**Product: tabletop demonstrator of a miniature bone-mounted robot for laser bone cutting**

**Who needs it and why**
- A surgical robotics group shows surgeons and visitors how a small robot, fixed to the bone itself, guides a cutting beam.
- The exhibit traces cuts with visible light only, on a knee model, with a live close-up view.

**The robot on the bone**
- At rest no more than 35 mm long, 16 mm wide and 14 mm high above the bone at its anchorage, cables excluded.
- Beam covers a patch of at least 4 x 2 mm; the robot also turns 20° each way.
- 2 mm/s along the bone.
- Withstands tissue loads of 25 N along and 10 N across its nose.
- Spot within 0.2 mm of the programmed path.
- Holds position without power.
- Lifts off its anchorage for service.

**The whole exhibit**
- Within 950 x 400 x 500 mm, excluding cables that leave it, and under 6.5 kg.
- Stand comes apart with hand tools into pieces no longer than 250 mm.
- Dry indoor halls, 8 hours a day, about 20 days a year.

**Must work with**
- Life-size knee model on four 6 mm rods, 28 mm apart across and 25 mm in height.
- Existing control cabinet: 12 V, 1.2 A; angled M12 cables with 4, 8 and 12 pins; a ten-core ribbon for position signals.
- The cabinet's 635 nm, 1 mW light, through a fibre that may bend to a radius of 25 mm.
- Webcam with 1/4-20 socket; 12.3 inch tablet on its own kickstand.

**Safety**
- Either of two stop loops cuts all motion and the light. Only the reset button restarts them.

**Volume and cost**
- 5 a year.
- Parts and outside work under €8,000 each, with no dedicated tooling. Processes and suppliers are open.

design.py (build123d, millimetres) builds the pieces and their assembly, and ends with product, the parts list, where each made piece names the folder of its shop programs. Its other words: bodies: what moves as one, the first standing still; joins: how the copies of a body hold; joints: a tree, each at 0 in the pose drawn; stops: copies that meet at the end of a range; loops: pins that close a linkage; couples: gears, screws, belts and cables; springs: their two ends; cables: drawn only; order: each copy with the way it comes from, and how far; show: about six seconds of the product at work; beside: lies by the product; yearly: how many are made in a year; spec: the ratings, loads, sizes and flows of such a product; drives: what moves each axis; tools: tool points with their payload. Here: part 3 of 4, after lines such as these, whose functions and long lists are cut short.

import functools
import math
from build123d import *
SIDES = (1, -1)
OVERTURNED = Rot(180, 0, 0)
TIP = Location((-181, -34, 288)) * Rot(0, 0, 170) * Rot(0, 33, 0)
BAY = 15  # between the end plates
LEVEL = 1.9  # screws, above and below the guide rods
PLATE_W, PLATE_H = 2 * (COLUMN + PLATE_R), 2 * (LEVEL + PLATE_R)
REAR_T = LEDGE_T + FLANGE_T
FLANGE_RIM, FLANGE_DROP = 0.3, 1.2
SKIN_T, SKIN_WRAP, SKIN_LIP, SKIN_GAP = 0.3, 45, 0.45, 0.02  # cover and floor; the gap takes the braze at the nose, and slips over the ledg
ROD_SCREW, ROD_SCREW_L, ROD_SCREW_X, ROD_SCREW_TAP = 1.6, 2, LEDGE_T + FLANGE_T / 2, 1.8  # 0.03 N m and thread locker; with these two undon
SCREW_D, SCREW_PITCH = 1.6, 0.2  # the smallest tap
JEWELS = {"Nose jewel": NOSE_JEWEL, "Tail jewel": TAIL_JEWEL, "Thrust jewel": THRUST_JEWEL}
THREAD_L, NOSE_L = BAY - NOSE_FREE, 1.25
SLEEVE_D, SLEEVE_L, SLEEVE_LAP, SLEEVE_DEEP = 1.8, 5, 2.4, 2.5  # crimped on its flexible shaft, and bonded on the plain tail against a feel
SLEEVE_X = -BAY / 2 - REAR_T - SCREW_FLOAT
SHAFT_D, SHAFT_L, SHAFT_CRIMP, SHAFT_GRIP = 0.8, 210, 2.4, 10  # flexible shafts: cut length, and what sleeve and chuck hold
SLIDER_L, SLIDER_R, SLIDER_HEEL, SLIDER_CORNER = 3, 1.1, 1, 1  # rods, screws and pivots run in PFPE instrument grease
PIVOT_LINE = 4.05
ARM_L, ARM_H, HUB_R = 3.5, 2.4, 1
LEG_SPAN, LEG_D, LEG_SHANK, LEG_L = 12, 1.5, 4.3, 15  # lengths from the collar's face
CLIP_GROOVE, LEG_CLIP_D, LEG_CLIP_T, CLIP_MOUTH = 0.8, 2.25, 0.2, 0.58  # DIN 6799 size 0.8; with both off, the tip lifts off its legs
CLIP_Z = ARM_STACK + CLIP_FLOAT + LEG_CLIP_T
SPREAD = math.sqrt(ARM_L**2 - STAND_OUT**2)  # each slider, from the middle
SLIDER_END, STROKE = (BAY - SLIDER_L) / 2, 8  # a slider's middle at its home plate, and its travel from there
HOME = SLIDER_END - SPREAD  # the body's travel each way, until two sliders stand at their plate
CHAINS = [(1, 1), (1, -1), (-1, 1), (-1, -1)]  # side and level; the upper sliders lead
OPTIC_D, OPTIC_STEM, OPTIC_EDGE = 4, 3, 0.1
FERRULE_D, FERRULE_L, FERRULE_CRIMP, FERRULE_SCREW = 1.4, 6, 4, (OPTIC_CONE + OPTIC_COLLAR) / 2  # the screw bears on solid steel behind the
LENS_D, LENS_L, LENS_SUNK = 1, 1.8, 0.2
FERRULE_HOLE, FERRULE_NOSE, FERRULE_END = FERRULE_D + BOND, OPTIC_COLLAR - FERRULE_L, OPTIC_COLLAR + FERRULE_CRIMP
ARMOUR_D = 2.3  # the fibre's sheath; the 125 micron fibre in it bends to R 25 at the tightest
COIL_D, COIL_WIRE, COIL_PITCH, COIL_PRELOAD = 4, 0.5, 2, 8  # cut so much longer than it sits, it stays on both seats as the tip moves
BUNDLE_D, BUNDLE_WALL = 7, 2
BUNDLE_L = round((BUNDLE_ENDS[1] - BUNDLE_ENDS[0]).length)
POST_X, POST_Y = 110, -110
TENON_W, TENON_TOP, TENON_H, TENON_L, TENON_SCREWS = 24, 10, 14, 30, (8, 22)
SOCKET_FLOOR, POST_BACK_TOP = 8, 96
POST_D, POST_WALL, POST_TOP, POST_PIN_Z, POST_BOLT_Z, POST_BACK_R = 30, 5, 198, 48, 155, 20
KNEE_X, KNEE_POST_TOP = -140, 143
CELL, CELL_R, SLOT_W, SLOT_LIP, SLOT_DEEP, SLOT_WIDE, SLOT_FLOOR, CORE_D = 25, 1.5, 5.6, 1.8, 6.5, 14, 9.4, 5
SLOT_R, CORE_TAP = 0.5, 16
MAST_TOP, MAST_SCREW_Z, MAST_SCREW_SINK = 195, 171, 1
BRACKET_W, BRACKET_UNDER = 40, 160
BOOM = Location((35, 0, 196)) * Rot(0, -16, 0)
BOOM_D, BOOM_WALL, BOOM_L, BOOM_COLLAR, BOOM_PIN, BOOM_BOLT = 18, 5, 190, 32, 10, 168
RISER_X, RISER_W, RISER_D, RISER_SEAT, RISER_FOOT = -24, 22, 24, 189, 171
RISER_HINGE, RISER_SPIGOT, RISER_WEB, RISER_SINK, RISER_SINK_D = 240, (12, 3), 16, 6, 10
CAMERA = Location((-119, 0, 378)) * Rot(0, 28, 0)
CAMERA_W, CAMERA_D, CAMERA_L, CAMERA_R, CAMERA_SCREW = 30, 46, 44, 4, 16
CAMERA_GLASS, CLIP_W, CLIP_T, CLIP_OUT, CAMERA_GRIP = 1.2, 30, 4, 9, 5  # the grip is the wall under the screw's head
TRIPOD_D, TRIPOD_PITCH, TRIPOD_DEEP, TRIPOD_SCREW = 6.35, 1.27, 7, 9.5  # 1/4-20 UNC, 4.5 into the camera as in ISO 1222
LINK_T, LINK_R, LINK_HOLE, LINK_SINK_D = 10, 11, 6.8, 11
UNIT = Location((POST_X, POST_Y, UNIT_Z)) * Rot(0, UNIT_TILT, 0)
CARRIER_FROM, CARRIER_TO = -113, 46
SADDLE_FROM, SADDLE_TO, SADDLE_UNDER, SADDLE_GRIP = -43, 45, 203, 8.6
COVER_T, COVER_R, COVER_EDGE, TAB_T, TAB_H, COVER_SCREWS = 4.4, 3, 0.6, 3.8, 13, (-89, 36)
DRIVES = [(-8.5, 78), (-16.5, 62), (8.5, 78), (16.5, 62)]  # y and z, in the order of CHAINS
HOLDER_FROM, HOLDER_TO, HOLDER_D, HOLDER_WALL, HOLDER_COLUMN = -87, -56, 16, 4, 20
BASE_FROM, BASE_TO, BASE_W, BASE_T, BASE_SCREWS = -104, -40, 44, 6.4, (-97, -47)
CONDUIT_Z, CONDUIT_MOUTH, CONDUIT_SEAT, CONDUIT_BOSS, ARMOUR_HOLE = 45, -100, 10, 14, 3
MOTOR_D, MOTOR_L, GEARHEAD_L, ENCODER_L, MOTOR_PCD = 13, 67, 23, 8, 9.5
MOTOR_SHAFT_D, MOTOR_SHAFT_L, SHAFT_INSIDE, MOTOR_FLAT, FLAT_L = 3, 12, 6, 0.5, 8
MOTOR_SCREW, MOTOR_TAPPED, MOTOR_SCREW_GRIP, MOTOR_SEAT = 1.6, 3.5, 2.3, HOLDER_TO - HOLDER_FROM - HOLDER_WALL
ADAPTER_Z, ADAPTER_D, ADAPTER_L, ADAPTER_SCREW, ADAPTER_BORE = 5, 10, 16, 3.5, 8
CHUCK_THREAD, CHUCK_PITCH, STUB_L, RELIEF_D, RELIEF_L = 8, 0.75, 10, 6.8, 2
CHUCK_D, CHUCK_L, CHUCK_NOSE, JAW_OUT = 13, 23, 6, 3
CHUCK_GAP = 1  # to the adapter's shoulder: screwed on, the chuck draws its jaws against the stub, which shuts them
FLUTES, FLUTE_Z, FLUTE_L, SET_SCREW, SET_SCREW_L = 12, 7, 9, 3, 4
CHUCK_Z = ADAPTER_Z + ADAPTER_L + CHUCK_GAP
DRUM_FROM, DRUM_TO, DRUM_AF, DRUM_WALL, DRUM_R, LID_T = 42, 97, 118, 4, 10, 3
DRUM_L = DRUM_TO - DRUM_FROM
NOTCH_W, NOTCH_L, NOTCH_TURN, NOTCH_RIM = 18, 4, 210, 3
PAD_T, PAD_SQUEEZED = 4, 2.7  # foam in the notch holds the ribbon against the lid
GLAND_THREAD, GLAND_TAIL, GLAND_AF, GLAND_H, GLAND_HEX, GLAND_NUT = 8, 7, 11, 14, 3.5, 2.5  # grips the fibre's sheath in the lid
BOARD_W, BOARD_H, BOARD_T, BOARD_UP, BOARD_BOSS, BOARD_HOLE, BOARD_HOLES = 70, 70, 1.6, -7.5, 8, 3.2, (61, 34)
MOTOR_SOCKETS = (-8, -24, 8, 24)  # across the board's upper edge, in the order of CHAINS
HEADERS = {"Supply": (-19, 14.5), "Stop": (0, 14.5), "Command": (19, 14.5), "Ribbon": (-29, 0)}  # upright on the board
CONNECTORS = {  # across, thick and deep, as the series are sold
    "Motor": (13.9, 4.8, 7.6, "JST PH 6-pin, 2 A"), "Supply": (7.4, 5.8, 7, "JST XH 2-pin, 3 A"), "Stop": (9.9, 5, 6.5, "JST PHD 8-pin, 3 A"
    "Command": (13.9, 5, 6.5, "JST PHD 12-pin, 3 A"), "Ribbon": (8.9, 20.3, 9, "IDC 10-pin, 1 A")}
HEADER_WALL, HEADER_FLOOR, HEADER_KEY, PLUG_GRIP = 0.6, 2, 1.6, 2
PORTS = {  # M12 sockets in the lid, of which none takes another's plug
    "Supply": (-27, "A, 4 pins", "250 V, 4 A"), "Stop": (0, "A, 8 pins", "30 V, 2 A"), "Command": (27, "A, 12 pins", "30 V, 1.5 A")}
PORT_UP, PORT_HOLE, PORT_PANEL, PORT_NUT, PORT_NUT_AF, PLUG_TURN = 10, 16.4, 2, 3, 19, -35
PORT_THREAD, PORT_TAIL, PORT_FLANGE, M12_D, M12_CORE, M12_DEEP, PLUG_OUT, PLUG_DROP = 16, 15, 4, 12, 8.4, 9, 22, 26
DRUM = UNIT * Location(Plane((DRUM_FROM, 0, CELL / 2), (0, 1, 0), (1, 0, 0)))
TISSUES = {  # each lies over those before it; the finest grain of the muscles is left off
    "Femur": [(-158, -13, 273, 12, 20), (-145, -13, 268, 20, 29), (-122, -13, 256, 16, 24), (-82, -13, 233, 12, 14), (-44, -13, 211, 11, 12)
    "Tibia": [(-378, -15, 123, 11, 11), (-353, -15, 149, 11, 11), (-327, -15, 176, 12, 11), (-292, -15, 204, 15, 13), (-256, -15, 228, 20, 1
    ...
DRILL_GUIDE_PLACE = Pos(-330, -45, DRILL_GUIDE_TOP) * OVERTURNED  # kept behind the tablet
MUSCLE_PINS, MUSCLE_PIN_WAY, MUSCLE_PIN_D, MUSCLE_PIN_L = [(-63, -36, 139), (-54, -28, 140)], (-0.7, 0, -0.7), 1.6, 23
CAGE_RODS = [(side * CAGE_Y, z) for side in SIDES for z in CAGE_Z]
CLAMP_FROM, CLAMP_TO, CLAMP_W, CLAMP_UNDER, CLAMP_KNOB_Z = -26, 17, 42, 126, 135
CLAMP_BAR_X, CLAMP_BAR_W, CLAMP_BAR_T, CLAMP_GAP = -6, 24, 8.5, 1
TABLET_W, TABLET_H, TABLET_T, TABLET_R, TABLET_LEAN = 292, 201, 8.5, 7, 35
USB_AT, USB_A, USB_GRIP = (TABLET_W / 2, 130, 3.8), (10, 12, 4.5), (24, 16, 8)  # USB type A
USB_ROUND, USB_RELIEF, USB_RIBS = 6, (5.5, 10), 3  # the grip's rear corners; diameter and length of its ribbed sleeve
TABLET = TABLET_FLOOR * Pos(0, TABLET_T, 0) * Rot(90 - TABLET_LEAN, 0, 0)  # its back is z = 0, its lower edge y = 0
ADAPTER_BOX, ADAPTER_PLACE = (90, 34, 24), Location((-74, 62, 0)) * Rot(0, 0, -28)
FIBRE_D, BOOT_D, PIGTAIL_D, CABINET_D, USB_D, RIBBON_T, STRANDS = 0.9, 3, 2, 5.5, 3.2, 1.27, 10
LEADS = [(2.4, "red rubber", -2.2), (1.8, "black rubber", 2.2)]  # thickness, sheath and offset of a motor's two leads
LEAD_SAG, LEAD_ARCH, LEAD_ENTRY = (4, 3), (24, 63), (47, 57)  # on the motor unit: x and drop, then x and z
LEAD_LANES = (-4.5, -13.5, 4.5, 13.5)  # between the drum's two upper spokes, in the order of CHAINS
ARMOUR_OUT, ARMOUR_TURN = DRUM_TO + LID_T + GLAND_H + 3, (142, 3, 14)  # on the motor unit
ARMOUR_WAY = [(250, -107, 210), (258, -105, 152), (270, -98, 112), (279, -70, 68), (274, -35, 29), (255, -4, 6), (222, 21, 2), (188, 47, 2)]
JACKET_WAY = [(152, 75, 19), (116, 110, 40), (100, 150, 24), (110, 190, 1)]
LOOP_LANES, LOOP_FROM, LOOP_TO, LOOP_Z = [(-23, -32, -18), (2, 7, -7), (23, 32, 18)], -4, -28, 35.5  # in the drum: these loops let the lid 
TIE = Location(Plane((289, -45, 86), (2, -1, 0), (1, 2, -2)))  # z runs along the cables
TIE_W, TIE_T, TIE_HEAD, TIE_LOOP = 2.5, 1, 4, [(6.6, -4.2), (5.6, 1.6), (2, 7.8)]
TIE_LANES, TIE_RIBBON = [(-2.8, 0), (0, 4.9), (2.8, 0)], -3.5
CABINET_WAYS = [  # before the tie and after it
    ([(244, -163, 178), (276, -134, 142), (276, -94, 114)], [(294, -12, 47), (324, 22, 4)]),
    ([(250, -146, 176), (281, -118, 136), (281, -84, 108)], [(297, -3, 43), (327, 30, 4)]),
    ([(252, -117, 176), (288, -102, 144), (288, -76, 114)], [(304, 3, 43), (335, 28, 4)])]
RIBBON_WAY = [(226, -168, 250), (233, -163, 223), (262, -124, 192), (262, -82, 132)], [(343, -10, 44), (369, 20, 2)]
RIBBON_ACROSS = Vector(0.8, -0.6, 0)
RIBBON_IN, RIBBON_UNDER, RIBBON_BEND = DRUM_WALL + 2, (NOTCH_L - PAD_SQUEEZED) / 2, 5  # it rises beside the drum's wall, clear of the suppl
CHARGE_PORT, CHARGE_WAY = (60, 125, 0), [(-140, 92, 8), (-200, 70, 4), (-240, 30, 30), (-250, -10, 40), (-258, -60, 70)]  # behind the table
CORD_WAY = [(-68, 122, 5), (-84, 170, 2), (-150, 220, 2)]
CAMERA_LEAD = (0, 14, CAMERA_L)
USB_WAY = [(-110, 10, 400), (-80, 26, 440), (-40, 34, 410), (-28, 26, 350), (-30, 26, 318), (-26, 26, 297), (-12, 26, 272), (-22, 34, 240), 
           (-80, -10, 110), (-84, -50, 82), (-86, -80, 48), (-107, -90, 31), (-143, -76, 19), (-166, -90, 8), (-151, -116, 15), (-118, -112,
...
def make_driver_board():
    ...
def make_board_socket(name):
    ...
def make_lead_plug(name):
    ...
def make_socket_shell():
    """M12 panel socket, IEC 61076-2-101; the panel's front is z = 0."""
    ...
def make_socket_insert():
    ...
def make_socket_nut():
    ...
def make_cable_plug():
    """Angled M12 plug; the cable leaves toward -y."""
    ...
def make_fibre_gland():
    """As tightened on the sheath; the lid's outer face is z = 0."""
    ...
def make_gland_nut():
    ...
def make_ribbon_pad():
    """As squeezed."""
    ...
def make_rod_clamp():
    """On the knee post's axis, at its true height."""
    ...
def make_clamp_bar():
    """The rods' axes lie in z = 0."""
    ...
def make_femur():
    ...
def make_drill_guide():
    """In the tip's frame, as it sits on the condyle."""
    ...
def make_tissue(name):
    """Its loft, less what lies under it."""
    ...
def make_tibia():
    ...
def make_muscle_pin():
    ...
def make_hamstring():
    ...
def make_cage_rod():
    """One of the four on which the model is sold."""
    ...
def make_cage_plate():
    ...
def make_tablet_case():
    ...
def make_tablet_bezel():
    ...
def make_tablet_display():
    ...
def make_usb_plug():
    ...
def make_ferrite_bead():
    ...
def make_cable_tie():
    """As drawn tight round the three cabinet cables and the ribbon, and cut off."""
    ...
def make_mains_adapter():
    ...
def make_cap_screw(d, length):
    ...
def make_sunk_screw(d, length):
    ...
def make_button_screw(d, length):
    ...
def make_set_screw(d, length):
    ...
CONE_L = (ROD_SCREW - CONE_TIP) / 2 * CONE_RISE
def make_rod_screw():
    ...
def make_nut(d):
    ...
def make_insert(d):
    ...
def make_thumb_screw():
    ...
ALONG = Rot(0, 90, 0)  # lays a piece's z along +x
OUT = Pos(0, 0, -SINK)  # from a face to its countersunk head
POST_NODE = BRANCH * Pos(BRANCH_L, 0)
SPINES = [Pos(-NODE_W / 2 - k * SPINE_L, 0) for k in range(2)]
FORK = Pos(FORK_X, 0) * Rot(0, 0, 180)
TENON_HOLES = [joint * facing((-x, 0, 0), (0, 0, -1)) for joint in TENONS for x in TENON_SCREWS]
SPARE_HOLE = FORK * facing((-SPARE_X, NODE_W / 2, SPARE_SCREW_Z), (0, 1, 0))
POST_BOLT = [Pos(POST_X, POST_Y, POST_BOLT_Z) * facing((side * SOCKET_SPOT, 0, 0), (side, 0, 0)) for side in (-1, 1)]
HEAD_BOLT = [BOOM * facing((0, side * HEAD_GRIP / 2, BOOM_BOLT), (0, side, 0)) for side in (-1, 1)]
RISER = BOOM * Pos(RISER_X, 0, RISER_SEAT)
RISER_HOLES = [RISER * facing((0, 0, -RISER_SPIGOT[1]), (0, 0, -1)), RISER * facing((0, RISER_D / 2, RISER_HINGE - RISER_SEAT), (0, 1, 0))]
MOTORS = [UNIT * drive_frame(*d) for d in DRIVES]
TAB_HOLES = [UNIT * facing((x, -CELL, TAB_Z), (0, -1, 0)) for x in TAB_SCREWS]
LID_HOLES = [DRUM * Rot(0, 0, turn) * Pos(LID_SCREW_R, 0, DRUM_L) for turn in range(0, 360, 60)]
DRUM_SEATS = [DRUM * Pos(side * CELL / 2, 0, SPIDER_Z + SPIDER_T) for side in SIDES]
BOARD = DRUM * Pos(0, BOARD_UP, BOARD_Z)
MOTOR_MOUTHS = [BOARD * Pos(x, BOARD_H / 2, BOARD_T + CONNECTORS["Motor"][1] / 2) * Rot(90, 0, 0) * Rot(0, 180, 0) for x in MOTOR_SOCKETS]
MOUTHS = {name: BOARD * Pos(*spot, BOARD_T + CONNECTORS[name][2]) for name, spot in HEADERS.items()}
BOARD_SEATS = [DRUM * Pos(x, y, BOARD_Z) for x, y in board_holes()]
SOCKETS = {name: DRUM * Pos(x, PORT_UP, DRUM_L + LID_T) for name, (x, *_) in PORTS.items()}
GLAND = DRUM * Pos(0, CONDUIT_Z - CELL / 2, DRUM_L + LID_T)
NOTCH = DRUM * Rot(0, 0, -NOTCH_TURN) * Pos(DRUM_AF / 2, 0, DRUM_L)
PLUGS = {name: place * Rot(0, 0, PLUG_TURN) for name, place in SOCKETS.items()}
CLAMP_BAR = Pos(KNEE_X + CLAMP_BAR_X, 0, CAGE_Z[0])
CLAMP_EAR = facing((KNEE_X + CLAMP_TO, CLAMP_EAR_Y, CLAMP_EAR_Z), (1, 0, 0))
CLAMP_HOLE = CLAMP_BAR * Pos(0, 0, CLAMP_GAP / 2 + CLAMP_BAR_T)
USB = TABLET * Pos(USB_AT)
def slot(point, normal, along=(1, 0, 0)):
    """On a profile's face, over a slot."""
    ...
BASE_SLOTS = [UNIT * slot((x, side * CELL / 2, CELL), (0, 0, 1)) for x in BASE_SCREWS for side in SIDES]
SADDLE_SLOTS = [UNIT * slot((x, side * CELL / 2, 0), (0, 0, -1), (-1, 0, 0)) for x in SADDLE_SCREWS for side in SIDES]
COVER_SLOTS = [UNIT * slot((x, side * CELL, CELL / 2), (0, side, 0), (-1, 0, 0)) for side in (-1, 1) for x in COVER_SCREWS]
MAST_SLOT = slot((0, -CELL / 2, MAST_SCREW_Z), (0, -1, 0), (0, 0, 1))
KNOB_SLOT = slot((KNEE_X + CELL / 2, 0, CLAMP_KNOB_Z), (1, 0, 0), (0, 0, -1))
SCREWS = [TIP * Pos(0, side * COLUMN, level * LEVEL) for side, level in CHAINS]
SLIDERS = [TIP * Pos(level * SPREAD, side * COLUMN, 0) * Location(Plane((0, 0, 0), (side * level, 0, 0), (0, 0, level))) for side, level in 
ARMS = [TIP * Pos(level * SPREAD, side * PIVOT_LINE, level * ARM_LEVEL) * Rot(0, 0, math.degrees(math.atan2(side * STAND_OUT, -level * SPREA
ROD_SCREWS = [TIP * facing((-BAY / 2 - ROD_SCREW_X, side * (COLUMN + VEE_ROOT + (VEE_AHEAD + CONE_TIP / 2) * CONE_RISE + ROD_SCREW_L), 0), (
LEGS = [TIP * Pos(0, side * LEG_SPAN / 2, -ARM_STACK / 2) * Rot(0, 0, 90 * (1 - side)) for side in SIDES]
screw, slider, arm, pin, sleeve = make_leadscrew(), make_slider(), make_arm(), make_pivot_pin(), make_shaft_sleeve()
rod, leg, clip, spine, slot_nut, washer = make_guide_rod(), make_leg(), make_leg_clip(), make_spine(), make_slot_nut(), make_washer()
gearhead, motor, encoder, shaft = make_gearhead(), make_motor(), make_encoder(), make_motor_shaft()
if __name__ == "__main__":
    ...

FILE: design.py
    adapter, chuck, jaws, grub = make_chuck_adapter(), make_chuck(), make_chuck_jaws(), make_set_screw(SET_SCREW, SET_SCREW_L)
    assembly = Compound(children=[
        Location() * make_mast_node(),  # Mast node-1
        POST_NODE * make_post_node(),  # Post node-1
        *[place * spine for place in SPINES],  # Spine
        FORK * make_end_fork(),  # End fork-1
        *[hole * OUT * make_sunk_screw(4, 20) for hole in TENON_HOLES],  # Tenon screw
        *[hole * Pos(0, 0, -TENON_H) * make_insert(4) for hole in TENON_HOLES],  # Insert M4
        *[hole * make_insert(4) for hole in (SPARE_HOLE, *TAB_HOLES, CLAMP_HOLE, CLAMP_EAR)],  # Insert M4
        SPARE_HOLE * make_button_screw(4, 8),  # Pocket screw-1
        Pos(POST_X, POST_Y, SOCKET_FLOOR) * make_post(),  # Post-1
        POST_NODE * facing((POST_BACK_R, 0, POST_PIN_Z), (1, 0, 0)) * make_button_screw(4, 10),  # Post screw-1
        Pos(0, 0, SOCKET_FLOOR) * make_mast(),  # Mast-1
        Pos(KNEE_X, 0, SOCKET_FLOOR) * make_knee_post(),  # Knee post-1
        *[facing((x, 0, 0), (0, 0, -1)) * OUT * make_sunk_screw(6, 20) for x in (0, KNEE_X)],  # Upright screw
        Location() * make_mast_bracket(),  # Mast bracket-1
        MAST_SLOT * Pos(0, 0, (BRACKET_W - CELL) / 2 - MAST_SCREW_SINK) * make_sunk_screw(4, 12),  # Bracket screw-1
        BOOM * make_boom(),  # Boom-1
        BOOM * facing((0, BRACKET_W / 2, BOOM_PIN), (0, 1, 0)) * make_button_screw(4, 16),  # Boom screw-1
        BOOM * make_mast_head(),  # Mast head-1
        HEAD_BOLT[0] * make_cap_screw(5, 30),  # Head bolt-1
        HEAD_BOLT[1] * make_nut(5),  # Head nut-1
        RISER * make_riser(),  # Riser-1
        *[hole * make_insert(5) for hole in RISER_HOLES],  # Insert M5
        BOOM * facing((RISER_X, 0, RISER_FOOT + RISER_SINK), (0, 0, -1)) * make_cap_screw(5, 16),  # Riser screw-1
        RISER_HOLES[1] * Pos(0, 0, LINK_T) * make_cap_screw(5, 16),  # Riser screw-2
        CAMERA * make_camera_link(),  # Camera link-1
        CAMERA * make_camera(),  # Camera-1
        CAMERA * make_camera_lens(),  # Camera lens-1
        CAMERA * facing((CAMERA_W / 2 + CAMERA_GRIP, 0, CAMERA_SCREW), (1, 0, 0)) * make_cap_screw(TRIPOD_D, TRIPOD_SCREW),  # Camera screw-1
        UNIT * make_saddle(),  # Saddle-1
        *[face * washer for face in POST_BOLT],  # Washer
        POST_BOLT[0] * Pos(0, 0, WASHER_T) * make_cap_screw(6, 55),  # Cross bolt-1
        POST_BOLT[1] * Pos(0, 0, WASHER_T) * make_nut(6),  # Cross nut-1
        UNIT * Location(Plane((CARRIER_TO, 0, CELL / 2), (0, 1, 0), (-1, 0, 0))) * make_carrier(),  # Carrier-1
        *[place * Pos(0, 0, -SLOT_LIP) * slot_nut for place in (*BASE_SLOTS, *SADDLE_SLOTS, *COVER_SLOTS, MAST_SLOT, KNOB_SLOT)],  # Slot nut
        *[place * Pos(0, 0, SADDLE_GRIP) * make_cap_screw(4, 14) for place in SADDLE_SLOTS],  # Saddle screw
        UNIT * make_motor_holder(),  # Motor holder-1
        *[place * Pos(0, 0, BASE_T) * make_button_screw(4, 12) for place in BASE_SLOTS],  # Holder screw
        *[place * gearhead for place in MOTORS],  # Gearhead
        *[place * Pos(0, 0, -GEARHEAD_L) * motor for place in MOTORS],  # Motor
        *[place * Pos(0, 0, ENCODER_L - MOTOR_L) * encoder for place in MOTORS],  # Encoder
        *[place * shaft for place in MOTORS],  # Motor shaft
        *[place * Pos(side * MOTOR_PCD / 2, 0, MOTOR_SCREW_GRIP) * make_cap_screw(MOTOR_SCREW, 5) for place in MOTORS for side in SIDES],  # Motor screw
        *[place * Pos(0, 0, ADAPTER_Z) * adapter for place in MOTORS],  # Chuck adapter
        *[place * facing((0, MOTOR_FLAT - MOTOR_SHAFT_D / 2 - SET_SCREW_L, ADAPTER_Z + ADAPTER_SCREW), (0, -1, 0)) * grub for place in MOTORS],  # Set screw
        *[place * Pos(0, 0, CHUCK_Z) * chuck for place in MOTORS],  # Chuck
        *[place * Pos(0, 0, CHUCK_Z + CHUCK_L) * jaws for place in MOTORS],  # Chuck jaws
        UNIT * slot((0, -CELL, 0), (0, -1, 0)) * make_near_cover(),  # Near cover-1
        UNIT * slot((0, CELL, 0), (0, 1, 0), (-1, 0, 0)) * make_far_cover(),  # Far cover-1
        *[place * Pos(0, 0, COVER_T) * OUT * make_sunk_screw(4, 10) for place in COVER_SLOTS],  # Cover screw
        *[hole * Pos(0, 0, TAB_T) * OUT * make_sunk_screw(4, 10) for hole in TAB_HOLES],  # Cover screw
        DRUM * make_drum(),  # Drum-1
        *[seat * washer for seat in DRUM_SEATS],  # Washer
        *[seat * Pos(0, 0, WASHER_T) * make_button_screw(6, 16) for seat in DRUM_SEATS],  # Drum screw
        *[hole * make_insert(3) for hole in (*LID_HOLES, *BOARD_SEATS)],  # Insert M3
        BOARD * make_driver_board(),  # Driver board-1
        *[mouth * make_board_socket("Motor") for mouth in MOTOR_MOUTHS],  # Motor socket
        *[mouth * make_lead_plug("Motor") for mouth in MOTOR_MOUTHS],  # Motor plug
        MOUTHS["Supply"] * make_board_socket("Supply"),  # Supply socket-1
        MOUTHS["Supply"] * make_lead_plug("Supply"),  # Supply plug-1
        MOUTHS["Stop"] * make_board_socket("Stop"),  # Stop socket-1
        MOUTHS["Stop"] * make_lead_plug("Stop"),  # Stop plug-1
        MOUTHS["Command"] * make_board_socket("Command"),  # Command socket-1
        MOUTHS["Command"] * make_lead_plug("Command"),  # Command plug-1
        MOUTHS["Ribbon"] * make_board_socket("Ribbon"),  # Ribbon socket-1
        MOUTHS["Ribbon"] * make_lead_plug("Ribbon"),  # Ribbon plug-1
        *[seat * Pos(0, 0, BOARD_T) * make_cap_screw(3, 6) for seat in BOARD_SEATS],  # Board screw
        DRUM * Pos(0, 0, DRUM_L) * make_drum_lid(),  # Drum lid-1
        *[hole * Pos(0, 0, LID_T) * OUT * make_sunk_screw(3, 8) for hole in LID_HOLES],  # Lid screw
        SOCKETS["Supply"] * make_socket_shell(),  # Supply shell-1
        SOCKETS["Supply"] * make_socket_insert(),  # Supply insert-1
        SOCKETS["Supply"] * Pos(0, 0, PORT_PANEL - LID_T) * make_socket_nut(),  # Supply nut-1
        PLUGS["Supply"] * make_cable_plug(),  # Supply cable plug-1
        SOCKETS["Stop"] * make_socket_shell(),  # Stop shell-1
        SOCKETS["Stop"] * make_socket_insert(),  # Stop insert-1
        SOCKETS["Stop"] * Pos(0, 0, PORT_PANEL - LID_T) * make_socket_nut(),  # Stop nut-1
        PLUGS["Stop"] * make_cable_plug(),  # Stop cable plug-1
        SOCKETS["Command"] * make_socket_shell(),  # Command shell-1
        SOCKETS["Command"] * make_socket_insert(),  # Command insert-1
        SOCKETS["Command"] * Pos(0, 0, PORT_PANEL - LID_T) * make_socket_nut(),  # Command nut-1
        PLUGS["Command"] * make_cable_plug(),  # Command cable plug-1
        GLAND * make_fibre_gland(),  # Fibre gland-1
        GLAND * Pos(0, 0, -LID_T) * make_gland_nut(),  # Gland nut-1
        NOTCH * Pos(-DRUM_WALL / 2, 0, -NOTCH_L) * make_ribbon_pad(),  # Ribbon pad-1
        Pos(KNEE_X, 0) * make_rod_clamp(),  # Rod clamp-1
        KNOB_SLOT * Pos(0, 0, CLAMP_TO - CELL / 2) * make_thumb_screw(),  # Thumb screw-1
        CLAMP_EAR * make_thumb_screw(),  # Thumb screw-2
        CLAMP_BAR * make_clamp_bar(),  # Clamp bar-1
        facing((KNEE_X + CLAMP_BAR_X, 0, KNEE_POST_TOP), (0, 0, -1)) * OUT * make_sunk_screw(4, 16),  # Clamp screw-1
        *[Pos(0, *spot) * make_cage_rod() for spot in CAGE_RODS],  # Cage rod
        Location() * make_cage_plate(),  # Cage plate-1
        Location() * make_femur(),  # Femur-1
        Location() * make_tibia(),  # Tibia-1
        Location() * make_tissue("Meniscus"),  # Meniscus-1
        Location() * make_tissue("Tape"),  # Tape-1
        Location() * make_tissue("Patellar ligament"),  # Patellar ligament-1
        Location() * make_tissue("Medial ligament"),  # Medial ligament-1
        Location() * make_tissue("Tendon"),  # Tendon-1
        Location() * make_tissue("Sartorius"),  # Sartorius-1
        Location() * make_tissue("Gracilis"),  # Gracilis-1
        Location() * make_tissue("Vastus"),  # Vastus-1
        Location() * make_tissue("Adductor"),  # Adductor-1
        Location() * make_tissue("Hamstring head"),  # Hamstring head-1
        Location() * make_hamstring(),  # Hamstring-1
        *[facing(root, MUSCLE_PIN_WAY) * make_muscle_pin() for root in MUSCLE_PINS],  # Muscle pin
        Location() * make_tissue("Calf head"),  # Calf head-1
        Location() * make_tissue("Calf"),  # Calf-1
        Location() * make_tissue("Shin muscle"),  # Shin muscle-1
        TIP * Pos(-BAY / 2, 0, 0) * make_rear_plate(),  # Rear plate-1
        TIP * Pos(BAY / 2, 0, 0) * make_front_plate(),  # Front plate-1
        *[TIP * place * rod for place in rod_ends(-BAY / 2, 1)],  # Guide rod
        *[place * make_rod_screw() for place in ROD_SCREWS],  # Rod screw
        *[TIP * place * make_jewel("Tail jewel") for place in screw_ends(-BAY / 2, 1)],  # Tail jewel
        *[TIP * place * make_jewel("Thrust jewel") for place in screw_ends(-BAY / 2 - REAR_T, -1)],  # Thrust jewel
        *[TIP * place * make_jewel("Nose jewel") for place in screw_ends(BAY / 2, -1)],  # Nose jewel

        TIP * Pos(SKIN_X, 0, PLATE_H / 2 + SKIN_GAP) * make_top_cover(),  # Top cover-1
        TIP * Pos(SKIN_X, 0, -PLATE_H / 2 - SKIN_GAP) * OVERTURNED * make_floor(),  # Floor-1
        OPTIC * make_optics_tube(),  # Optics tube-1
        TIP * Pos(BAY / 2, 0, 0) * PRISM_AXES * make_mirror_prism(),  # Mirror prism-1
        OPTIC * Pos(0, 0, FERRULE_NOSE + LENS_SUNK) * make_rod_lens(),  # Rod lens-1
        OPTIC * Pos(0, 0, FERRULE_NOSE) * make_fibre_ferrule(),  # Fibre ferrule-1
        OPTIC * facing((0, FERRULE_D / 2 + ROD_SCREW_L, FERRULE_SCREW), (0, 1, 0)) * make_set_screw(ROD_SCREW, ROD_SCREW_L),  # Ferrule screw-1
        *[place * Pos(-BAY / 2, 0, 0) * ALONG * screw for place in SCREWS],  # Leadscrew
        *[place * Pos(SLEEVE_X - SLEEVE_L, 0, 0) * ALONG * sleeve for place in SCREWS],  # Shaft sleeve
        *[place * Pos(SLEEVE_X - SLEEVE_L + SHAFT_CRIMP, 0, 0) * ALONG * make_shaft_end(SHAFT_CRIMP) for place in SCREWS],  # Flexible shaft
        *[place * Pos(0, 0, CHUCK_Z + CHUCK_L + JAW_OUT) * make_shaft_end(SHAFT_GRIP) for place in MOTORS],  # Shaft shank
        *[place * slider for place in SLIDERS],  # Slider
        *[place * arm for place in ARMS],  # Arm
        *[place * Pos(0, 0, -ARM_H / 2) * pin for place in ARMS],  # Pivot pin
        *[place * leg for place in LEGS],  # Leg
        *[place * Pos(0, 0, CLIP_Z) * Rot(0, 0, 90) * clip for place in LEGS],  # Leg clip
        *[place * make_anchor_resin() for place in LEGS],  # Anchor resin
        DRILL_GUIDE_PLACE * make_drill_guide(),  # Drill guide-1
        Location() * make_conduit(),  # Conduit-1
        BUNDLE * make_bundling_sleeve(),  # Bundling sleeve-1
        TABLET * make_tablet_case(),  # Tablet-1
        TABLET * Pos(0, TABLET_H / 2, TABLET_T) * make_tablet_bezel(),  # Tablet bezel-1
        TABLET * Pos(0, TABLET_H / 2, TABLET_T) * make_tablet_display(),  # Tablet display-1
        USB * make_usb_plug(),  # USB plug-1
        BEAD * make_ferrite_bead(),  # Ferrite bead-1
        TIE * make_cable_tie(),  # Cable tie-1
        ADAPTER_PLACE * make_mains_adapter(),  # Mains adapter-1
    ])

# ======== Product ========

AHEAD, UP = way(TIP, 1, 0, 0), way(TIP, 0, 0, 1)
REAR, ACROSS, OVER = way(UNIT, 1, 0, 0), way(UNIT, 0, 1, 0), way(UNIT, 0, 0, 1)
DOWN, SKY = [0, 0, -1], [0, 0, 1]
SCREW_TURN = 360 / SCREW_PITCH  # degrees of screw to a millimetre of slider


def back(vector):
    return [-v for v in vector]


def copies(piece, first, last=None):
    return [f"{piece}-{k}" for k in range(first, (last or first) + 1)]


def put(names, direction, travel):
    return {"put": [names] if isinstance(names, str) else names, "from": direction, "travel": travel}


def made(name, material, finish, **more):
    return {name: {"folder": name.lower().replace(" ", "_"), "material": material, "finish": finish, **more}}


def bought(name, what, material=None, finish=None, **more):
    return {name: {"bought": what, **({"material": material, "finish": finish} if material else {}), **more}}


def thread(male, d, pitch, start, end):
    return {"male": male, "d": d, "pitch": pitch, "from": list(start), "to": list(end)}


def fine_tap(start, end):
    return thread(False, ROD_SCREW, 0.35, start, end)


def cores(cells):
    return [thread(False, 6, 1, (x, 0, 0), (x, 0, CORE_TAP)) for x in ([0] if cells == 1 else [-CELL / 2, CELL / 2])]


def stroke(level):
    return sorted(level * (end - SPREAD) for end in (SLIDER_END, SLIDER_END - STROKE))


def sliders(ahead=0.0, aside=0.0, turn=0.0):
    """The four slides that shift and turn the body so, while the legs keep their distance."""
    c, s, out = math.cos(math.radians(turn)), math.sin(math.radians(turn)), {}
    for k, (side, level) in enumerate(CHAINS, 1):
        y = side * LEG_SPAN / 2 - aside
        along, reach = s * y - c * ahead, side * (c * y + s * ahead) - PIVOT_LINE
        out[f"slide {k}"] = along + level * (math.sqrt(ARM_L**2 - reach**2) - SPREAD)
    return out


MOTOR = "gear motor 13 mm, 12 V, 3 W, planetary 4:1, 0.009 N m, 2400 rpm, encoder 256 counts"
FOCUSER = f"pigtailed GRIN focuser 635 nm, working distance 25, pointing 0.5 degrees, in steel sleeve {FERRULE_D} x {FERRULE_L}, on armoured single-mode cord {ARMOUR_D} x 3000 with FC plug"
CHUCK = "keyless mini chuck 0.3 to 3.2 mm, M8 x 0.75"
KNEE = "anatomical knee model, life size, with muscles and rod cage"
TABLET_PC = "tablet computer 12.3 inch with kickstand"
WEBCAM = "USB webcam 5 V with 1/4-20 socket"
M12 = {name: f"circular connector M12 {coding}, panel, front mount, {rating}" for name, (_, coding, rating) in PORTS.items()}
FIBRE_GLAND = "brass cable gland M8 x 1.25, cable 2 to 3.5 mm"
PRINTED, BLACK_ALU, STEEL = "#26262b plastic", "#1c1c20 paint", "stainless steel"
BONE, LIGAMENT, MUSCLE = "#eadfc0 plastic", "#e2d2bf plastic", "#dc9068 plastic"
TISSUE_LOOKS = {"Femur": BONE, "Tibia": BONE, "Meniscus": "#f0ece0 plastic", "Tape": "#e6e4e6 plastic", "Patellar ligament": LIGAMENT, "Medial ligament": LIGAMENT, "Tendon": LIGAMENT}
KNEE_PARTS = [*copies("Cage rod", 1, 4), *copies("Muscle pin", 1, 2), *(f"{name}-1" for name in ("Cage plate", *TISSUES))]

pieces = {
    **made("Front plate", "stainless steel 303", STEEL),
    **made("Rear plate", "stainless steel 303", STEEL, threads=[fine_tap(*((-ROD_SCREW_X, side * (PLATE_W / 2 + FLANGE_RIM - deep), 0) for deep in (0, ROD_SCREW_TAP))) for side in SIDES]),
    **made("Top cover", "stainless steel 304", STEEL),
    **made("Floor", "stainless steel 304", STEEL),
    **made("Guide rod", "stainless steel 420", STEEL),
    **made("Leadscrew", "stainless steel 420", "gold", threads=[thread(True, SCREW_D, SCREW_PITCH, (0, 0, 0), (0, 0, THREAD_L))]),
    **made("Shaft sleeve", "brass C360", "brass"),
    **made("Slider", "phosphor bronze", "phosphor bronze", threads=[thread(False, SCREW_D, SCREW_PITCH, (-SLIDER_L / 2, 0, LEVEL), (SLIDER_L / 2, 0, LEVEL))]),
    **made("Arm", "nickel silver", "nickel"),
    **made("Pivot pin", "stainless steel 420", STEEL),
    **made("Leg", "stainless steel 420", STEEL),
    **made("Optics tube", "stainless steel 303", STEEL, threads=[fine_tap((0, OPTIC_D / 2, FERRULE_SCREW), (0, FERRULE_HOLE / 2, FERRULE_SCREW))]),
    **made("Bundling sleeve", "PVC", "#2c2a33 plastic"),
    **made("Chuck adapter", "brass C360", "brass", threads=[thread(True, CHUCK_THREAD, CHUCK_PITCH, (0, 0, ADAPTER_L + RELIEF_L), (0, 0, ADAPTER_L + STUB_L)), thread(False, SET_SCREW, 0.5, (0, -ADAPTER_D / 2, ADAPTER_SCREW), (0, -MOTOR_SHAFT_D / 2, ADAPTER_SCREW))]),
    **{k: v for name in ("Mast node", "Post node", "Spine", "End fork", "Near cover", "Far cover", "Drum lid") for k, v in made(name, "PETG", PRINTED).items()},
    **{k: v for name in ("Saddle", "Motor holder", "Drum", "Mast bracket", "Mast head", "Riser", "Camera link", "Rod clamp", "Clamp bar", "Drill guide") for k, v in made(name, "PA12", PRINTED).items()},
    **made("Post", "aluminium 6061-T6", BLACK_ALU),
    **made("Boom", "aluminium 6061-T6", BLACK_ALU),
    **made("Mast", "aluminium 6063-T6", BLACK_ALU, threads=cores(1)),
    **made("Knee post", "aluminium 6063-T6", BLACK_ALU, threads=cores(1)),
    **made("Carrier", "aluminium 6063-T6", "aluminium", inside=BLACK_ALU, threads=cores(2)),  # black anodised, bright where it is sawn
    **made("Driver board", "FR4", "green plastic"),
    **{k: v for name, (inside, outside, thick) in JEWELS.items() for k, v in bought(name, f"ring jewel bearing {inside} x {outside} x {thick}", "ruby", "#b0203c plastic").items()},
    **bought("Leg clip", f"E-clip DIN 6799 size {CLIP_GROOVE}, for shafts of 1 to 1.4, stainless", "stainless spring steel 301", STEEL, flexible=True),
    **bought("Anchor resin", "two-part epoxy paste, cold curing, 80 MPa in compression", "epoxy", BONE),
    **bought("Rod screw", f"set screw with cone point ISO 4027 M{ROD_SCREW} x {ROD_SCREW_L}, A2", "stainless steel 304", STEEL, threads=[thread(True, ROD_SCREW, 0.35, (0, 0, 0), (0, 0, CONE_L - ROD_SCREW_L))]),
    # One bought shaft a drive: its two gripped ends are pieces, and the run between them is among the cables
    # It runs bare and slack, so it is a long-lay strand: a close-wound core needs a casing, and would throw a loop under the drive's torque
    **bought("Flexible shaft", f"flexible shaft {SHAFT_D} x {SHAFT_L}, torque strand 1 x 37, three long-lay layers of alternate hand for both directions, bending stiffness 50 to 60 N mm2, 0.012 N m, ends fused",
             "stainless spring steel 301", STEEL),
    **bought("Shaft shank", f"fused chuck end of the flexible shaft {SHAFT_D} x {SHAFT_L}", "stainless spring steel 301", STEEL),
    **bought("Mirror prism", "right-angle mirror prism 1.5 mm, silvered slope", "glass", "chrome"),
    **bought("Rod lens", FOCUSER, "glass", "clear"),
    **bought("Fibre ferrule", FOCUSER, "stainless steel 303", STEEL),
    **bought("Conduit", f"open coil conduit 4 mm, wire 0.5, free length {conduit_axis().length + COIL_PRELOAD:.0f}", "stainless spring steel 301", STEEL, flexible=True),
    **bought("Gearhead", MOTOR, "steel", "steel", grams=14, threads=[thread(False, MOTOR_SCREW, 0.35, (side * MOTOR_PCD / 2, 0, 0), (side * MOTOR_PCD / 2, 0, -MOTOR_TAPPED)) for side in SIDES]),
    **bought("Motor", MOTOR, "steel", "#e4e0d6 paint", grams=24),
    **bought("Encoder", MOTOR, "PA6", "#d2cfc8 plastic", grams=2),
    **bought("Motor shaft", MOTOR, "steel", "steel", grams=1),
    **bought("Chuck", CHUCK, "steel", "blackened steel", grams=12, threads=[thread(False, CHUCK_THREAD, CHUCK_PITCH, (0, 0, 0), (0, 0, STUB_L + CHUCK_GAP))]),
    **bought("Chuck jaws", CHUCK, "steel", "steel", grams=2),
    **{k: v for name, (*_, series) in CONNECTORS.items() for half, what in (("socket", "board header"), ("plug", "lead housing"))
       for k, v in bought(f"{name} {half}", f"{what} {series}", "PA6", "black plastic" if name == "Ribbon" else "white plastic").items()},
    **{k: v for name, (_, coding, rating) in PORTS.items() for k, v in {
        **bought(f"{name} shell", M12[name], "brass, nickel plated", "nickel", grams=18, threads=[thread(True, PORT_THREAD, 1.5, (0, 0, -PORT_TAIL), (0, 0, 0)), thread(False, M12_D, 1, (0, 0, PORT_FLANGE - M12_DEEP), (0, 0, PORT_FLANGE))]),
        **bought(f"{name} insert", M12[name], "pa66", "black plastic", grams=2.8),
        **bought(f"{name} nut", M12[name], "brass, nickel plated", "nickel", grams=2.8, threads=[thread(False, PORT_THREAD, 1.5, (0, 0, -PORT_PANEL - PORT_NUT), (0, 0, -PORT_PANEL))]),
        **bought(f"{name} cable plug", f"moulded cable plug M12 {coding}, angled, {rating}", "TPU", "#b9bbbe plastic", grams=14, threads=[thread(True, M12_D, 1, (0, 0, PORT_FLANGE - M12_DEEP + 0.5), (0, 0, PORT_FLANGE))])}.items()},
    **bought("Fibre gland", FIBRE_GLAND, "brass, nickel plated", "nickel", grams=7, threads=[thread(True, GLAND_THREAD, 1.25, (0, 0, 0), (0, 0, -GLAND_TAIL))]),
    **bought("Gland nut", FIBRE_GLAND, "brass, nickel plated", "nickel", grams=1, threads=[thread(False, GLAND_THREAD, 1.25, (0, 0, 0), (0, 0, -GLAND_NUT))]),
    **bought("Ribbon pad", f"self-adhesive foam tape {DRUM_WALL} x {PAD_T}", "foam", "black rubber"),
    **bought("Camera", WEBCAM, "ABS", "#45454c plastic", grams=90, threads=[thread(False, TRIPOD_D, TRIPOD_PITCH, (CAMERA_W / 2, 0, CAMERA_SCREW), (CAMERA_W / 2 - TRIPOD_DEEP, 0, CAMERA_SCREW))]),
    **bought("Camera lens", WEBCAM, "glass", "#aab4d0 plastic"),
    **bought("Camera screw", "socket cap screw 1/4-20 x 3/8", "steel", STEEL, threads=[thread(True, TRIPOD_D, TRIPOD_PITCH, (0, 0, 0), (0, 0, -TRIPOD_SCREW))]),
    **bought("Cage rod", KNEE, "steel", STEEL),
    **bought("Muscle pin", KNEE, "steel", STEEL),
    **bought("Cage plate", KNEE, "ABS", "black plastic"),
    **{k: v for name in TISSUES for k, v in bought(name, KNEE, "PVC", TISSUE_LOOKS.get(name, MUSCLE)).items()},
    **bought("Tablet", TABLET_PC, "magnesium", "aluminium", grams=640),
    **bought("Tablet bezel", TABLET_PC, "glass", "black plastic", grams=30),
    **bought("Tablet display", TABLET_PC, "LCD panel", "#a9c6dc plastic", grams=110),
    **bought("USB plug", "webcam lead with moulded type A end", "PVC", "#3a3a40 plastic"),
    **bought("Ferrite bead", "moulded ferrite bead on the webcam lead", "PVC", "#3a3a40 plastic"),
    **bought("Cable tie", "cable tie 2.5 x 100, nylon, 80 N", "pa66", "black plastic", grams=0.3, flexible=True),
    **bought("Mains adapter", "tablet's own adapter 15 V, 44 W", "ABS", "black plastic", grams=130),
    **bought("Slot nut", "T-slot nut for profile, slot 5, M4, drop-in with ball, steel", "mild steel", "zinc steel", grams=2.4, threads=[thread(False, 4, 0.7, (0, 0, 0.8), (0, 0, -3.7))]),
    **bought("Thumb screw", "knurled thumb screw M4 x 10, with collar, head 16 x 9.5", "stainless steel 303", "blackened steel", grams=8.5, threads=[thread(True, 4, 0.7, (0, 0, 0), (0, 0, -10))]),
    **{name: {"bought": size, **({} if "INSERT" in size else {"finish": STEEL})} for name, size in {
        "Tenon screw": "ISO10642 M4x20", "Upright screw": "ISO10642 M6x20", "Bracket screw": "ISO10642 M4x12", "Cover screw": "ISO10642 M4x10", "Lid screw": "ISO10642 M3x8",
        "Pocket screw": "ISO7380 M4x8", "Post screw": "ISO7380 M4x10", "Boom screw": "ISO7380 M4x16", "Holder screw": "ISO7380 M4x12", "Drum screw": "ISO7380 M6x16", "Clamp screw": "ISO10642 M4x16",
        "Head bolt": "ISO4762 M5x30", "Riser screw": "ISO4762 M5x16", "Cross bolt": "ISO4762 M6x55", "Saddle screw": "ISO4762 M4x14", "Motor screw": "ISO4762 M1.6x5", "Board screw": "ISO4762 M3x6",
        "Set screw": "ISO4026 M3x4", "Ferrule screw": "ISO4026 M1.6x2", "Head nut": "ISO4032 M5", "Cross nut": "ISO4032 M6", "Washer": "ISO7089 M6", "Insert M3": "INSERT M3x4", "Insert M4": "INSERT M4x6", "Insert M5": "INSERT M5x7"}.items()},
}

bodies = {"frame": ["Mast node-1"],
          "body": [*[f"{name}-1" for name in ("Rear plate", "Front plate", "Top cover", "Floor", "Optics tube", "Mirror prism", "Rod lens", "Fibre ferrule", "Ferrule screw")],
                   *copies("Guide rod", 1, 2), *copies("Rod screw", 1, 2), *[jewel for name in JEWELS for jewel in copies(name, 1, 4)]]}
joints, couples, stops = [], [], []
for k, (side, level) in enumerate(CHAINS, 1):
    bodies |= {f"slider {k}": [f"Slider-{k}", f"Pivot pin-{k}"], f"arm {k}": [f"Arm-{k}"], f"screw {k}": [f"Leadscrew-{k}", f"Shaft sleeve-{k}", f"Flexible shaft-{k}"],
               f"rotor {k}": [f"{name}-{k}" for name in ("Motor shaft", "Chuck adapter", "Set screw", "Chuck", "Chuck jaws", "Shaft shank")]}
    # Four slides serve three freedoms: one runs through its range only as the others follow and keep the legs' distance
    slide = {"name": f"slide {k}", "type": "slide", "at": at(SLIDERS[k - 1], 0, 0, 0), "range": stroke(level)}
    pivot = {"name": f"pivot {k}", "type": "hinge", "at": at(ARMS[k - 1], 0, 0, 0), "axis": UP}
    if k == 1:  # the first chain leads from the bone to the body, the others back to the bone
        joints += [{"name": "leg 1", "type": "hinge", "on": "frame", "moves": "arm 1", "at": at(ARMS[0], ARM_L, 0, 0), "axis": UP},
                   {**pivot, "on": "arm 1", "moves": "slider 1"}, {**slide, "on": "slider 1", "moves": "body", "axis": back(AHEAD)}]
    else:
        joints += [{**slide, "on": "body", "moves": f"slider {k}", "axis": AHEAD}, {**pivot, "on": f"slider {k}", "moves": f"arm {k}"}]
    joints += [{"name": f"screw {k}", "type": "hinge", "on": "body", "moves": f"screw {k}", "at": at(SCREWS[k - 1], 0, 0, 0), "axis": AHEAD},
               {"name": f"motor {k}", "type": "hinge", "on": "frame", "moves": f"rotor {k}", "at": at(MOTORS[k - 1], 0, 0, 0), "axis": back(REAR)}]
    stops += [{"joint": f"slide {k}", "at": level * HOME, "between": [f"Slider-{k}", "Front plate-1" if level > 0 else "Rear plate-1"]}]
    # The motor turns the screw through its flexible shaft, and the screw moves the slider; they are listed from the slide back
    couples += [{"follows": f"screw {k}", "drive": f"slide {k}", "ratio": -SCREW_TURN, "between": [f"Leadscrew-{k}", f"Slider-{k}"]},
                {"follows": f"motor {k}", "drive": f"screw {k}", "ratio": 1, "cable": True}]

INSERT_HOSTS = {"Mast node-1": copies("Insert M4", 1, 2), "Spine-1": copies("Insert M4", 3, 4), "Spine-2": copies("Insert M4", 5, 6), "End fork-1": copies("Insert M4", 7, 9),
                "Saddle-1": copies("Insert M4", 10, 11), "Clamp bar-1": copies("Insert M4", 12), "Rod clamp-1": copies("Insert M4", 13), "Riser-1": copies("Insert M5", 1, 2), "Drum-1": copies("Insert M3", 1, 10)}
joins = [
    *[[f"Guide rod-{k}", "Front plate-1", "press"] for k in (1, 2)],
    *[[piece, "Front plate-1", "solder"] for piece in ("Top cover-1", "Floor-1")],  # silver-brazed, before jewels, mirror and rods go in
    *[[f"{jewel}-{k}", plate, how] for jewel, plate, how in (("Nose jewel", "Front plate-1", "press"), ("Tail jewel", "Rear plate-1", "press"), ("Thrust jewel", "Rear plate-1", "glue")) for k in range(1, 5)],
    ["Optics tube-1", "Rear plate-1", "press"], ["Mirror prism-1", "Front plate-1", "glue"],
    *[[f"Rod screw-{k}", "Rear plate-1", "glue"] for k in (1, 2)], ["Ferrule screw-1", "Optics tube-1", "glue"],  # thread locker
    *[[f"Pivot pin-{k}", f"Slider-{k}", "press"] for k in range(1, 5)],
    *[[f"Shaft sleeve-{k}", f"Leadscrew-{k}", "glue"] for k in range(1, 5)],  # retaining compound, put in the socket only
    *[[f"Shaft sleeve-{k}", f"Flexible shaft-{k}", "crimp"] for k in range(1, 5)],
    *[[f"Chuck jaws-{k}", f"Shaft shank-{k}", "clamp"] for k in range(1, 5)],  # the chuck's three jaws are screwed shut on it
    *[[f"Set screw-{k}", f"Chuck adapter-{k}", "glue"] for k in range(1, 5)],  # thread locker
    *[[f"Motor screw-{k}", f"Gearhead-{(k + 1) // 2}", "glue"] for k in range(1, 9)],  # thread locker
    *[[f"Anchor resin-{k}", piece, "glue"] for k in (1, 2) for piece in (f"Leg-{k}", "Femur-1")],
    *[[f"Leg clip-{k}", f"Leg-{k}", "snap"] for k in (1, 2)],
    ["Ribbon pad-1", "Drum-1", "glue"],
    *[[f"{tissue}-1", f"{under}-1", "glue"] for tissue, under in (("Meniscus", "Tibia"), ("Shin muscle", "Tape"), ("Tendon", "Medial ligament"), ("Sartorius", "Medial ligament"))],  # as the model is sold
    *[[rod, "Cage plate-1", "press"] for rod in copies("Cage rod", 1, 4)],
    *[[pin, "Hamstring-1", "press"] for pin in copies("Muscle pin", 1, 2)],
    *[join for name, k in [*(("Motor", k) for k in range(1, 5)), *((name, 1) for name in HEADERS)]
      for join in ([f"{name} socket-{k}", "Driver board-1", "solder"], [f"{name} plug-{k}", f"{name} socket-{k}", "press"])],  # the plugs have friction locks
    ["USB plug-1", "Tablet-1", "press"],  # held by the socket's springs
    *[[insert, host, "press"] for host, inserts in INSERT_HOSTS.items() for insert in inserts],  # knurled, and melted in
]


def cable(d, finish, *points):
    return {"d": d, "finish": finish, "through": [p if isinstance(p[0], str) else ["frame", *p] for p in points]}


def on(frame, point, direction):
    return [at(frame, *point), way(frame, *direction)]


def tied(lane, before, after):
    """A hanging cable that passes the tie."""
    points = free(*before, at(TIE, *lane, 0), *after)
    return [*points[:len(before)], *[on(TIE, (*lane, side * TIE_W), (0, 0, 1)) for side in (-1, 1)], *points[len(before) + 1:]]


def free(*points):
    """Points of a hanging cable, each heading from its neighbour before to the one after."""
    return [[list(p), list((Vector(points[min(k + 1, len(points) - 1)]) - Vector(points[max(k - 1, 0)])).normalized())] for k, p in enumerate(points)]


# Supply and signals. The control cabinet, with its servo controller, stop and reset buttons and pilot laser, is left out.
#   12 V, 1.2 A at most from the cabinet: four-pin M12 socket -> J1 -> fuse F1, 2 A -> stop relays K1 and K2 in series -> soft start Q3 -> bridges U1 to U4.
#   5 V, 0.07 A from regulator U5: the four encoders and the guard U6, which stay on through a stop.
#   Stop, two loops of 12 V, 0.04 A, and reset: eight-pin M12 socket -> J2. One loop opens K1's plus, the other K2's minus; either cuts all four bridges
#     and, by the second poles, the laser's interlock. Only the reset button closes them again, after the guard has tried each relay alone for a weld.
#   PWM, two lines a motor, and the guard's serial line: twelve-pin M12 socket -> J3 -> U1 to U4, U6.
#   Motors 1 to 4 (red, two cores) and their encoders (black, four cores): keyed sockets J5 to J8.
#   Encoder signals: U6, and J4 -> grey ribbon -> cabinet. The screws lock themselves, so there is no brake.
#   Chokes L1 to L4, 4.7 mH, lie between bridge and motor: the coreless winding alone would lose its current each time that the bridge cuts it.
#   Current limit: the 3 ohm shunts hold each motor to 0.12 A, or 4 N mm, whatever the guard or the cabinet asks. A slider then gives 12 N at a friction of 0.15,
#     and 23 N at 0.08. Both sliders of a side push one leg: blocked, it bears 47 N at most, which is 960 MPa in its shank, 31 MPa in the resin and 18 MPa in the bone.
#   Guard: it lowers a side's limit by the cotangent of the arms' angle beyond 45 degrees, so that the same 47 N holds across the body. Once homed,
#     it drops both relays if the counts put the legs 0.1 off their span, or a motor draws current and gives no counts.
#   Homing, on the legs, with the laser off, at each start and after each stop: limited to 4 N, all four sliders run ahead at one speed until all have stalled,
#     which they can only with both upper ones at the front plate; then back, until both lower ones stand at the rear plate. That zeroes all four counts.
#     The guard gives full current only if the span that they yield is the stored one, so a slipped or turned chuck is found and set right without touching the tip.
#   Camera: 5 V, 0.5 A over USB from the tablet, which has its own 15 V adapter. Laser light: by the yellow fibre.
cables = []
for k, (side, level) in enumerate(CHAINS, 1):  # flexible shafts
    lane = [sign * (BUNDLE_D / 2 - BUNDLE_WALL - SHAFT_D / 2) / math.sqrt(2) for sign in (-side, level)]
    cables.append(cable(SHAFT_D, STEEL,
                        [f"rotor {k}", *on(MOTORS[k - 1], (0, 0, CHUCK_Z + CHUCK_L + JAW_OUT), (0, 0, 1))],
                        *[on(BUNDLE, (*lane, z), (0, 0, -1)) for z in (BUNDLE_L, BUNDLE_L / 2, 0)],
                        [f"screw {k}", *on(SCREWS[k - 1], (SLEEVE_X - SLEEVE_L, 0, 0), (1, 0, 0))]))
for (y, z), lane, socket in zip(DRIVES, LEAD_LANES, MOTOR_SOCKETS):  # motor and encoder leads
    for d, finish, off in LEADS:
        cables.append(cable(d, finish, on(UNIT, (HOLDER_FROM + HOLDER_WALL + MOTOR_L, y + off, z), (1, 0, 0)), on(UNIT, (LEAD_SAG[0], y + off, z - LEAD_SAG[1]), (1, 0, -0.3)),
                            on(UNIT, (LEAD_ARCH[0], y + off, LEAD_ARCH[1]), (1, 0, -0.2)), on(UNIT, (LEAD_ENTRY[0], lane + off, LEAD_ENTRY[1]), (1, 0, -0.3)),
                            on(BOARD, (socket + off, BOARD_H / 2 + PLUG_GRIP, BOARD_T + CONNECTORS["Motor"][1] / 2), (0, -1, 0))))
cables += [  # the laser's patch cord: armoured from its ferrule through conduit and gland, then a black boot, then yellow
    cable(ARMOUR_D, STEEL, ["body", *on(OPTIC, (0, 0, FERRULE_END), (0, 0, 1))], *[[list(conduit_axis() @ t), list(conduit_axis() % t)] for t in (0.25, 0.45, 0.65, 0.85)],
          on(UNIT, (CONDUIT_MOUTH, 0, CONDUIT_Z), (1, 0, 0)), on(UNIT, (ARMOUR_OUT, 0, CONDUIT_Z), (1, 0, 0)), on(UNIT, ARMOUR_TURN, (0.1, 0, -1)), *free(*ARMOUR_WAY)[1:-1]),
    cable(BOOT_D, "black rubber", *free(*ARMOUR_WAY)[-2:]),
    cable(FIBRE_D, "yellow rubber", *free(ARMOUR_WAY[-1], *JACKET_WAY)),
]
for name, (out, lane, home), spot, (before, after) in zip(PORTS, LOOP_LANES, TIE_LANES, CABINET_WAYS):  # supply, stop loop and PWM: socket to board, plug to cabinet
    loop = [((out, LOOP_FROM, LOOP_Z), (0, -1, 0)), ((lane, LOOP_TO, LOOP_Z), (0, -1, 0)), (((lane + home) / 2, LOOP_TO - abs(lane - home) / 2, LOOP_Z), (home - lane, 0, 0)),
            ((home, LOOP_TO, LOOP_Z), (0, 1, 0)), ((home, LOOP_FROM, LOOP_Z - PIGTAIL_D), (0, 1, 0))]
    cables.append(cable(PIGTAIL_D, "black rubber", on(SOCKETS[name], (0, 0, -PORT_TAIL), (0, 0, -1)), *[on(DRUM, *point) for point in loop], on(MOUTHS[name], (0, 0, PLUG_GRIP), (0, 0, -1))))
    cables.append(cable(CABINET_D, "#68738c rubber", on(PLUGS[name], (0, -PLUG_DROP, PLUG_OUT), (0, -1, 0)), *tied(spot, [at(PLUGS[name], 0, -PLUG_DROP, PLUG_OUT), *before], after)[1:]))
for strand in range(STRANDS):  # the encoders' ribbon
    aside = (strand - (STRANDS - 1) / 2) * RIBBON_T
    cables.append(cable(RIBBON_T, "#b9bbbe rubber", on(MOUTHS["Ribbon"], (0, aside, PLUG_GRIP), (0, 0, 1)), on(NOTCH, (-RIBBON_IN - RIBBON_BEND, -aside, -RIBBON_UNDER - RIBBON_BEND), (0, 0, 1)),
                        *[on(NOTCH, (x, -aside, -RIBBON_UNDER), (1, 0, 0)) for x in (-RIBBON_IN, 0)], on(NOTCH, (DRUM_WALL + 1, -aside, DRUM_WALL), (0, 0, 1)),
                        *tied((aside, TIE_RIBBON), *[[Vector(p) + RIBBON_ACROSS * aside for p in run] for run in RIBBON_WAY])[1:]))
cables.append(cable(USB_D, "black rubber", on(CAMERA, CAMERA_LEAD, (0, 0, 1)), *free(*USB_WAY)[1:-1], *[on(BEAD, (0, 0, side * BEAD_L / 2), (0, 0, 1)) for side in (-1, 1)],
                    on(USB, (USB_GRIP[0] + USB_RELIEF[1], 0, 0), (-1, 0, 0))))
cables.append(cable(USB_D, "black rubber", on(ADAPTER_PLACE, (-ADAPTER_BOX[0] / 2, 0, ADAPTER_BOX[2] / 2), (-1, 0, 0)), *free(*CHARGE_WAY), on(TABLET, CHARGE_PORT, (0, 0, 1))))
cables.append(cable(USB_D, "black rubber", on(ADAPTER_PLACE, (-ADAPTER_BOX[0] / 4, ADAPTER_BOX[1] / 2, ADAPTER_BOX[2] / 2), (0, 1, 0)), *free(*CORD_WAY)))

FIBRE_WAY = way(OPTIC, 0, 0, 1)
tip_steps = [
    *[{"group": f"chain {k}", "steps": [{"put": [f"Slider-{k}"]}, put(f"Arm-{k}", way(ARMS[k - 1], 1, 0, 0), 4), put(f"Pivot pin-{k}", way(ARMS[k - 1], 0, 0, 1), 5), put(f"Leadscrew-{k}", AHEAD, 22)]} for k in range(1, 5)],
    *[{"group": f"shaft {k}", "steps": [{"put": [f"Shaft sleeve-{k}"]}, put(f"Flexible shaft-{k}", back(AHEAD), 4)]} for k in range(1, 5)],
    {"group": "nose", "steps": [
        {"put": ["Front plate-1"]}, put("Top cover-1", UP, 5), put("Floor-1", back(UP), 5),
        put(copies("Nose jewel", 1, 4), back(AHEAD), 18), put("Mirror prism-1", back(AHEAD), 18), put(copies("Guide rod", 1, 2), back(AHEAD), 18)]},
    {"group": "tip", "steps": [
        {"put": ["Rear plate-1"]}, put(copies("Tail jewel", 1, 4), AHEAD, 3), put(copies("Thrust jewel", 1, 4), back(AHEAD), 3), put("Optics tube-1", FIBRE_WAY, 5),
        *[put(f"@chain {k}", AHEAD, 22) for k in (2, 4, 1, 3)], *[put(f"@shaft {k}", back(AHEAD), 6) for k in range(1, 5)],
        put("@nose", AHEAD, 22), *[put(f"Rod screw-{k}", way(place, 0, 0, 1), 4) for k, place in enumerate(ROD_SCREWS, 1)],
        put(copies("Leg", 1, 2), back(UP), 9), *[put(f"Leg clip-{k}", way(place, 0, 1, 0), 3) for k, place in enumerate(LEGS, 1)]]},
]
unit_steps = [
    {"group": "saddle", "steps": [{"put": ["Saddle-1"]}, put(copies("Insert M4", 10, 11), back(ACROSS), 10)]},
    {"group": "drum", "steps": [{"put": ["Drum-1"]}, put(copies("Insert M3", 1, 10), REAR, 60), put("Ribbon pad-1", REAR, 8)]},
    {"group": "board", "steps": [{"put": ["Driver board-1"]}, put([*copies("Motor socket", 1, 4), *[f"{name} socket-1" for name in HEADERS]], REAR, 10)]},
    {"group": "lid", "steps": [{"put": ["Drum lid-1"]}, *[put([f"{name} shell-1", f"{name} insert-1"], REAR, 20) for name in PORTS], put([f"{name} nut-1" for name in PORTS], back(REAR), 20),
                               put("Fibre gland-1", REAR, 10), put("Gland nut-1", back(REAR), 10)]},
    {"group": "motor unit", "steps": [
        {"put": ["Carrier-1"]}, *[put(copies("Slot nut", a, b), back(REAR), 160) for a, b in ((3, 4), (1, 2), (7, 8), (5, 6), (10, 10), (9, 9), (12, 12), (11, 11))],
        put("@saddle", back(OVER), 20), put(copies("Saddle screw", 1, 4), back(OVER), 30), put("Motor holder-1", OVER, 20), put(copies("Holder screw", 1, 4), OVER, 20),
        *[put([f"{name}-{k}" for name in ("Gearhead", "Motor", "Encoder", "Motor shaft")], REAR, 50) for k in range(1, 5)], put(copies("Motor screw", 1, 8), back(REAR), 12), put(copies("Chuck adapter", 1, 4), back(REAR), 14),
        put(copies("Set screw", 1, 2), back(ACROSS), 8), put(copies("Set screw", 3, 4), ACROSS, 8), *[put([f"Chuck-{k}", f"Chuck jaws-{k}"], back(REAR), 14) for k in range(1, 5)],
        put("Near cover-1", back(ACROSS), 20), put("Far cover-1", ACROSS, 20), put([*copies("Cover screw", 1, 2), *copies("Cover screw", 5, 6)], back(ACROSS), 15), put(copies("Cover screw", 3, 4), ACROSS, 15),
        put("@drum", REAR, 20), put(copies("Washer", 3, 4), REAR, 70), put(copies("Drum screw", 1, 2), REAR, 70), put("@board", REAR, 60), put(copies("Board screw", 1, 4), REAR, 60),
        put(copies("Motor plug", 1, 4), OVER, 8), put([f"{name} plug-1" for name in HEADERS], REAR, 50), put("@lid", REAR, 25), put(copies("Lid screw", 1, 6), REAR, 12)]},
]
boom_up = way(BOOM, 0, 0, 1)

stand_steps = [
    {"group": "node", "steps": [{"put": ["Mast node-1"]}, put(copies("Insert M4", 1, 2), DOWN, 25)]},
    *[{"group": f"spine {k}", "steps": [{"put": [f"Spine-{k}"]}, put(copies("Insert M4", 2 * k + 1, 2 * k + 2), DOWN, 25)]} for k in (1, 2)],
    {"group": "fork", "steps": [{"put": ["End fork-1"]}, put(copies("Insert M4", 7, 8), DOWN, 25), put("Insert M4-9", [0, -1, 0], 10), put("Pocket screw-1", [0, -1, 0], 12)]},
    {"group": "riser", "steps": [{"put": ["Riser-1"]}, put("Insert M5-1", back(boom_up), 10), put("Insert M5-2", [0, 1, 0], 10)]},
    {"group": "camera", "steps": [{"put": ["Camera-1", "Camera lens-1"]}, put("Camera link-1", way(CAMERA, 1, 0, 0), 10), put("Camera screw-1", way(CAMERA, 1, 0, 0), 25)]},
    {"group": "head", "steps": [{"put": ["Mast head-1"]}, put("@riser", boom_up, 12), put("Riser screw-1", back(boom_up), 25), put("@camera", way(CAMERA, -1, 0, 0), 30), put("Riser screw-2", [0, 1, 0], 20)]},
    {"group": "clamp bar", "steps": [{"put": ["Clamp bar-1"]}, put("Insert M4-12", SKY, 10)]},
    {"group": "rod clamp", "steps": [{"put": ["Rod clamp-1"]}, put("Insert M4-13", [1, 0, 0], 10), put("Thumb screw-2", [1, 0, 0], 14)]},
    {"group": "knee", "steps": [{"put": KNEE_PARTS}, put("@rod clamp", DOWN, 20), {"put": ["@clamp bar"], "path": [[0, 0, 4], [0, 60, 0]]}, put("Clamp screw-1", DOWN, 40)]},
    {"put": ["Post node-1"]}, *[put(f"@{name}", SKY, 20) for name in ("node", "spine 1", "spine 2", "fork")], put(copies("Tenon screw", 1, 8), DOWN, 25),
    put(["Post-1", "Mast-1", "Knee post-1"], SKY, 110), put("Post screw-1", way(POST_NODE, 1, 0, 0), 15), put(copies("Upright screw", 1, 2), DOWN, 25),
    put(copies("Slot nut", 13, 14), SKY, 40), put("Mast bracket-1", SKY, 40), put("Bracket screw-1", [0, -1, 0], 15), put("Boom-1", boom_up, 40), put("Boom screw-1", [0, 1, 0], 20),
]
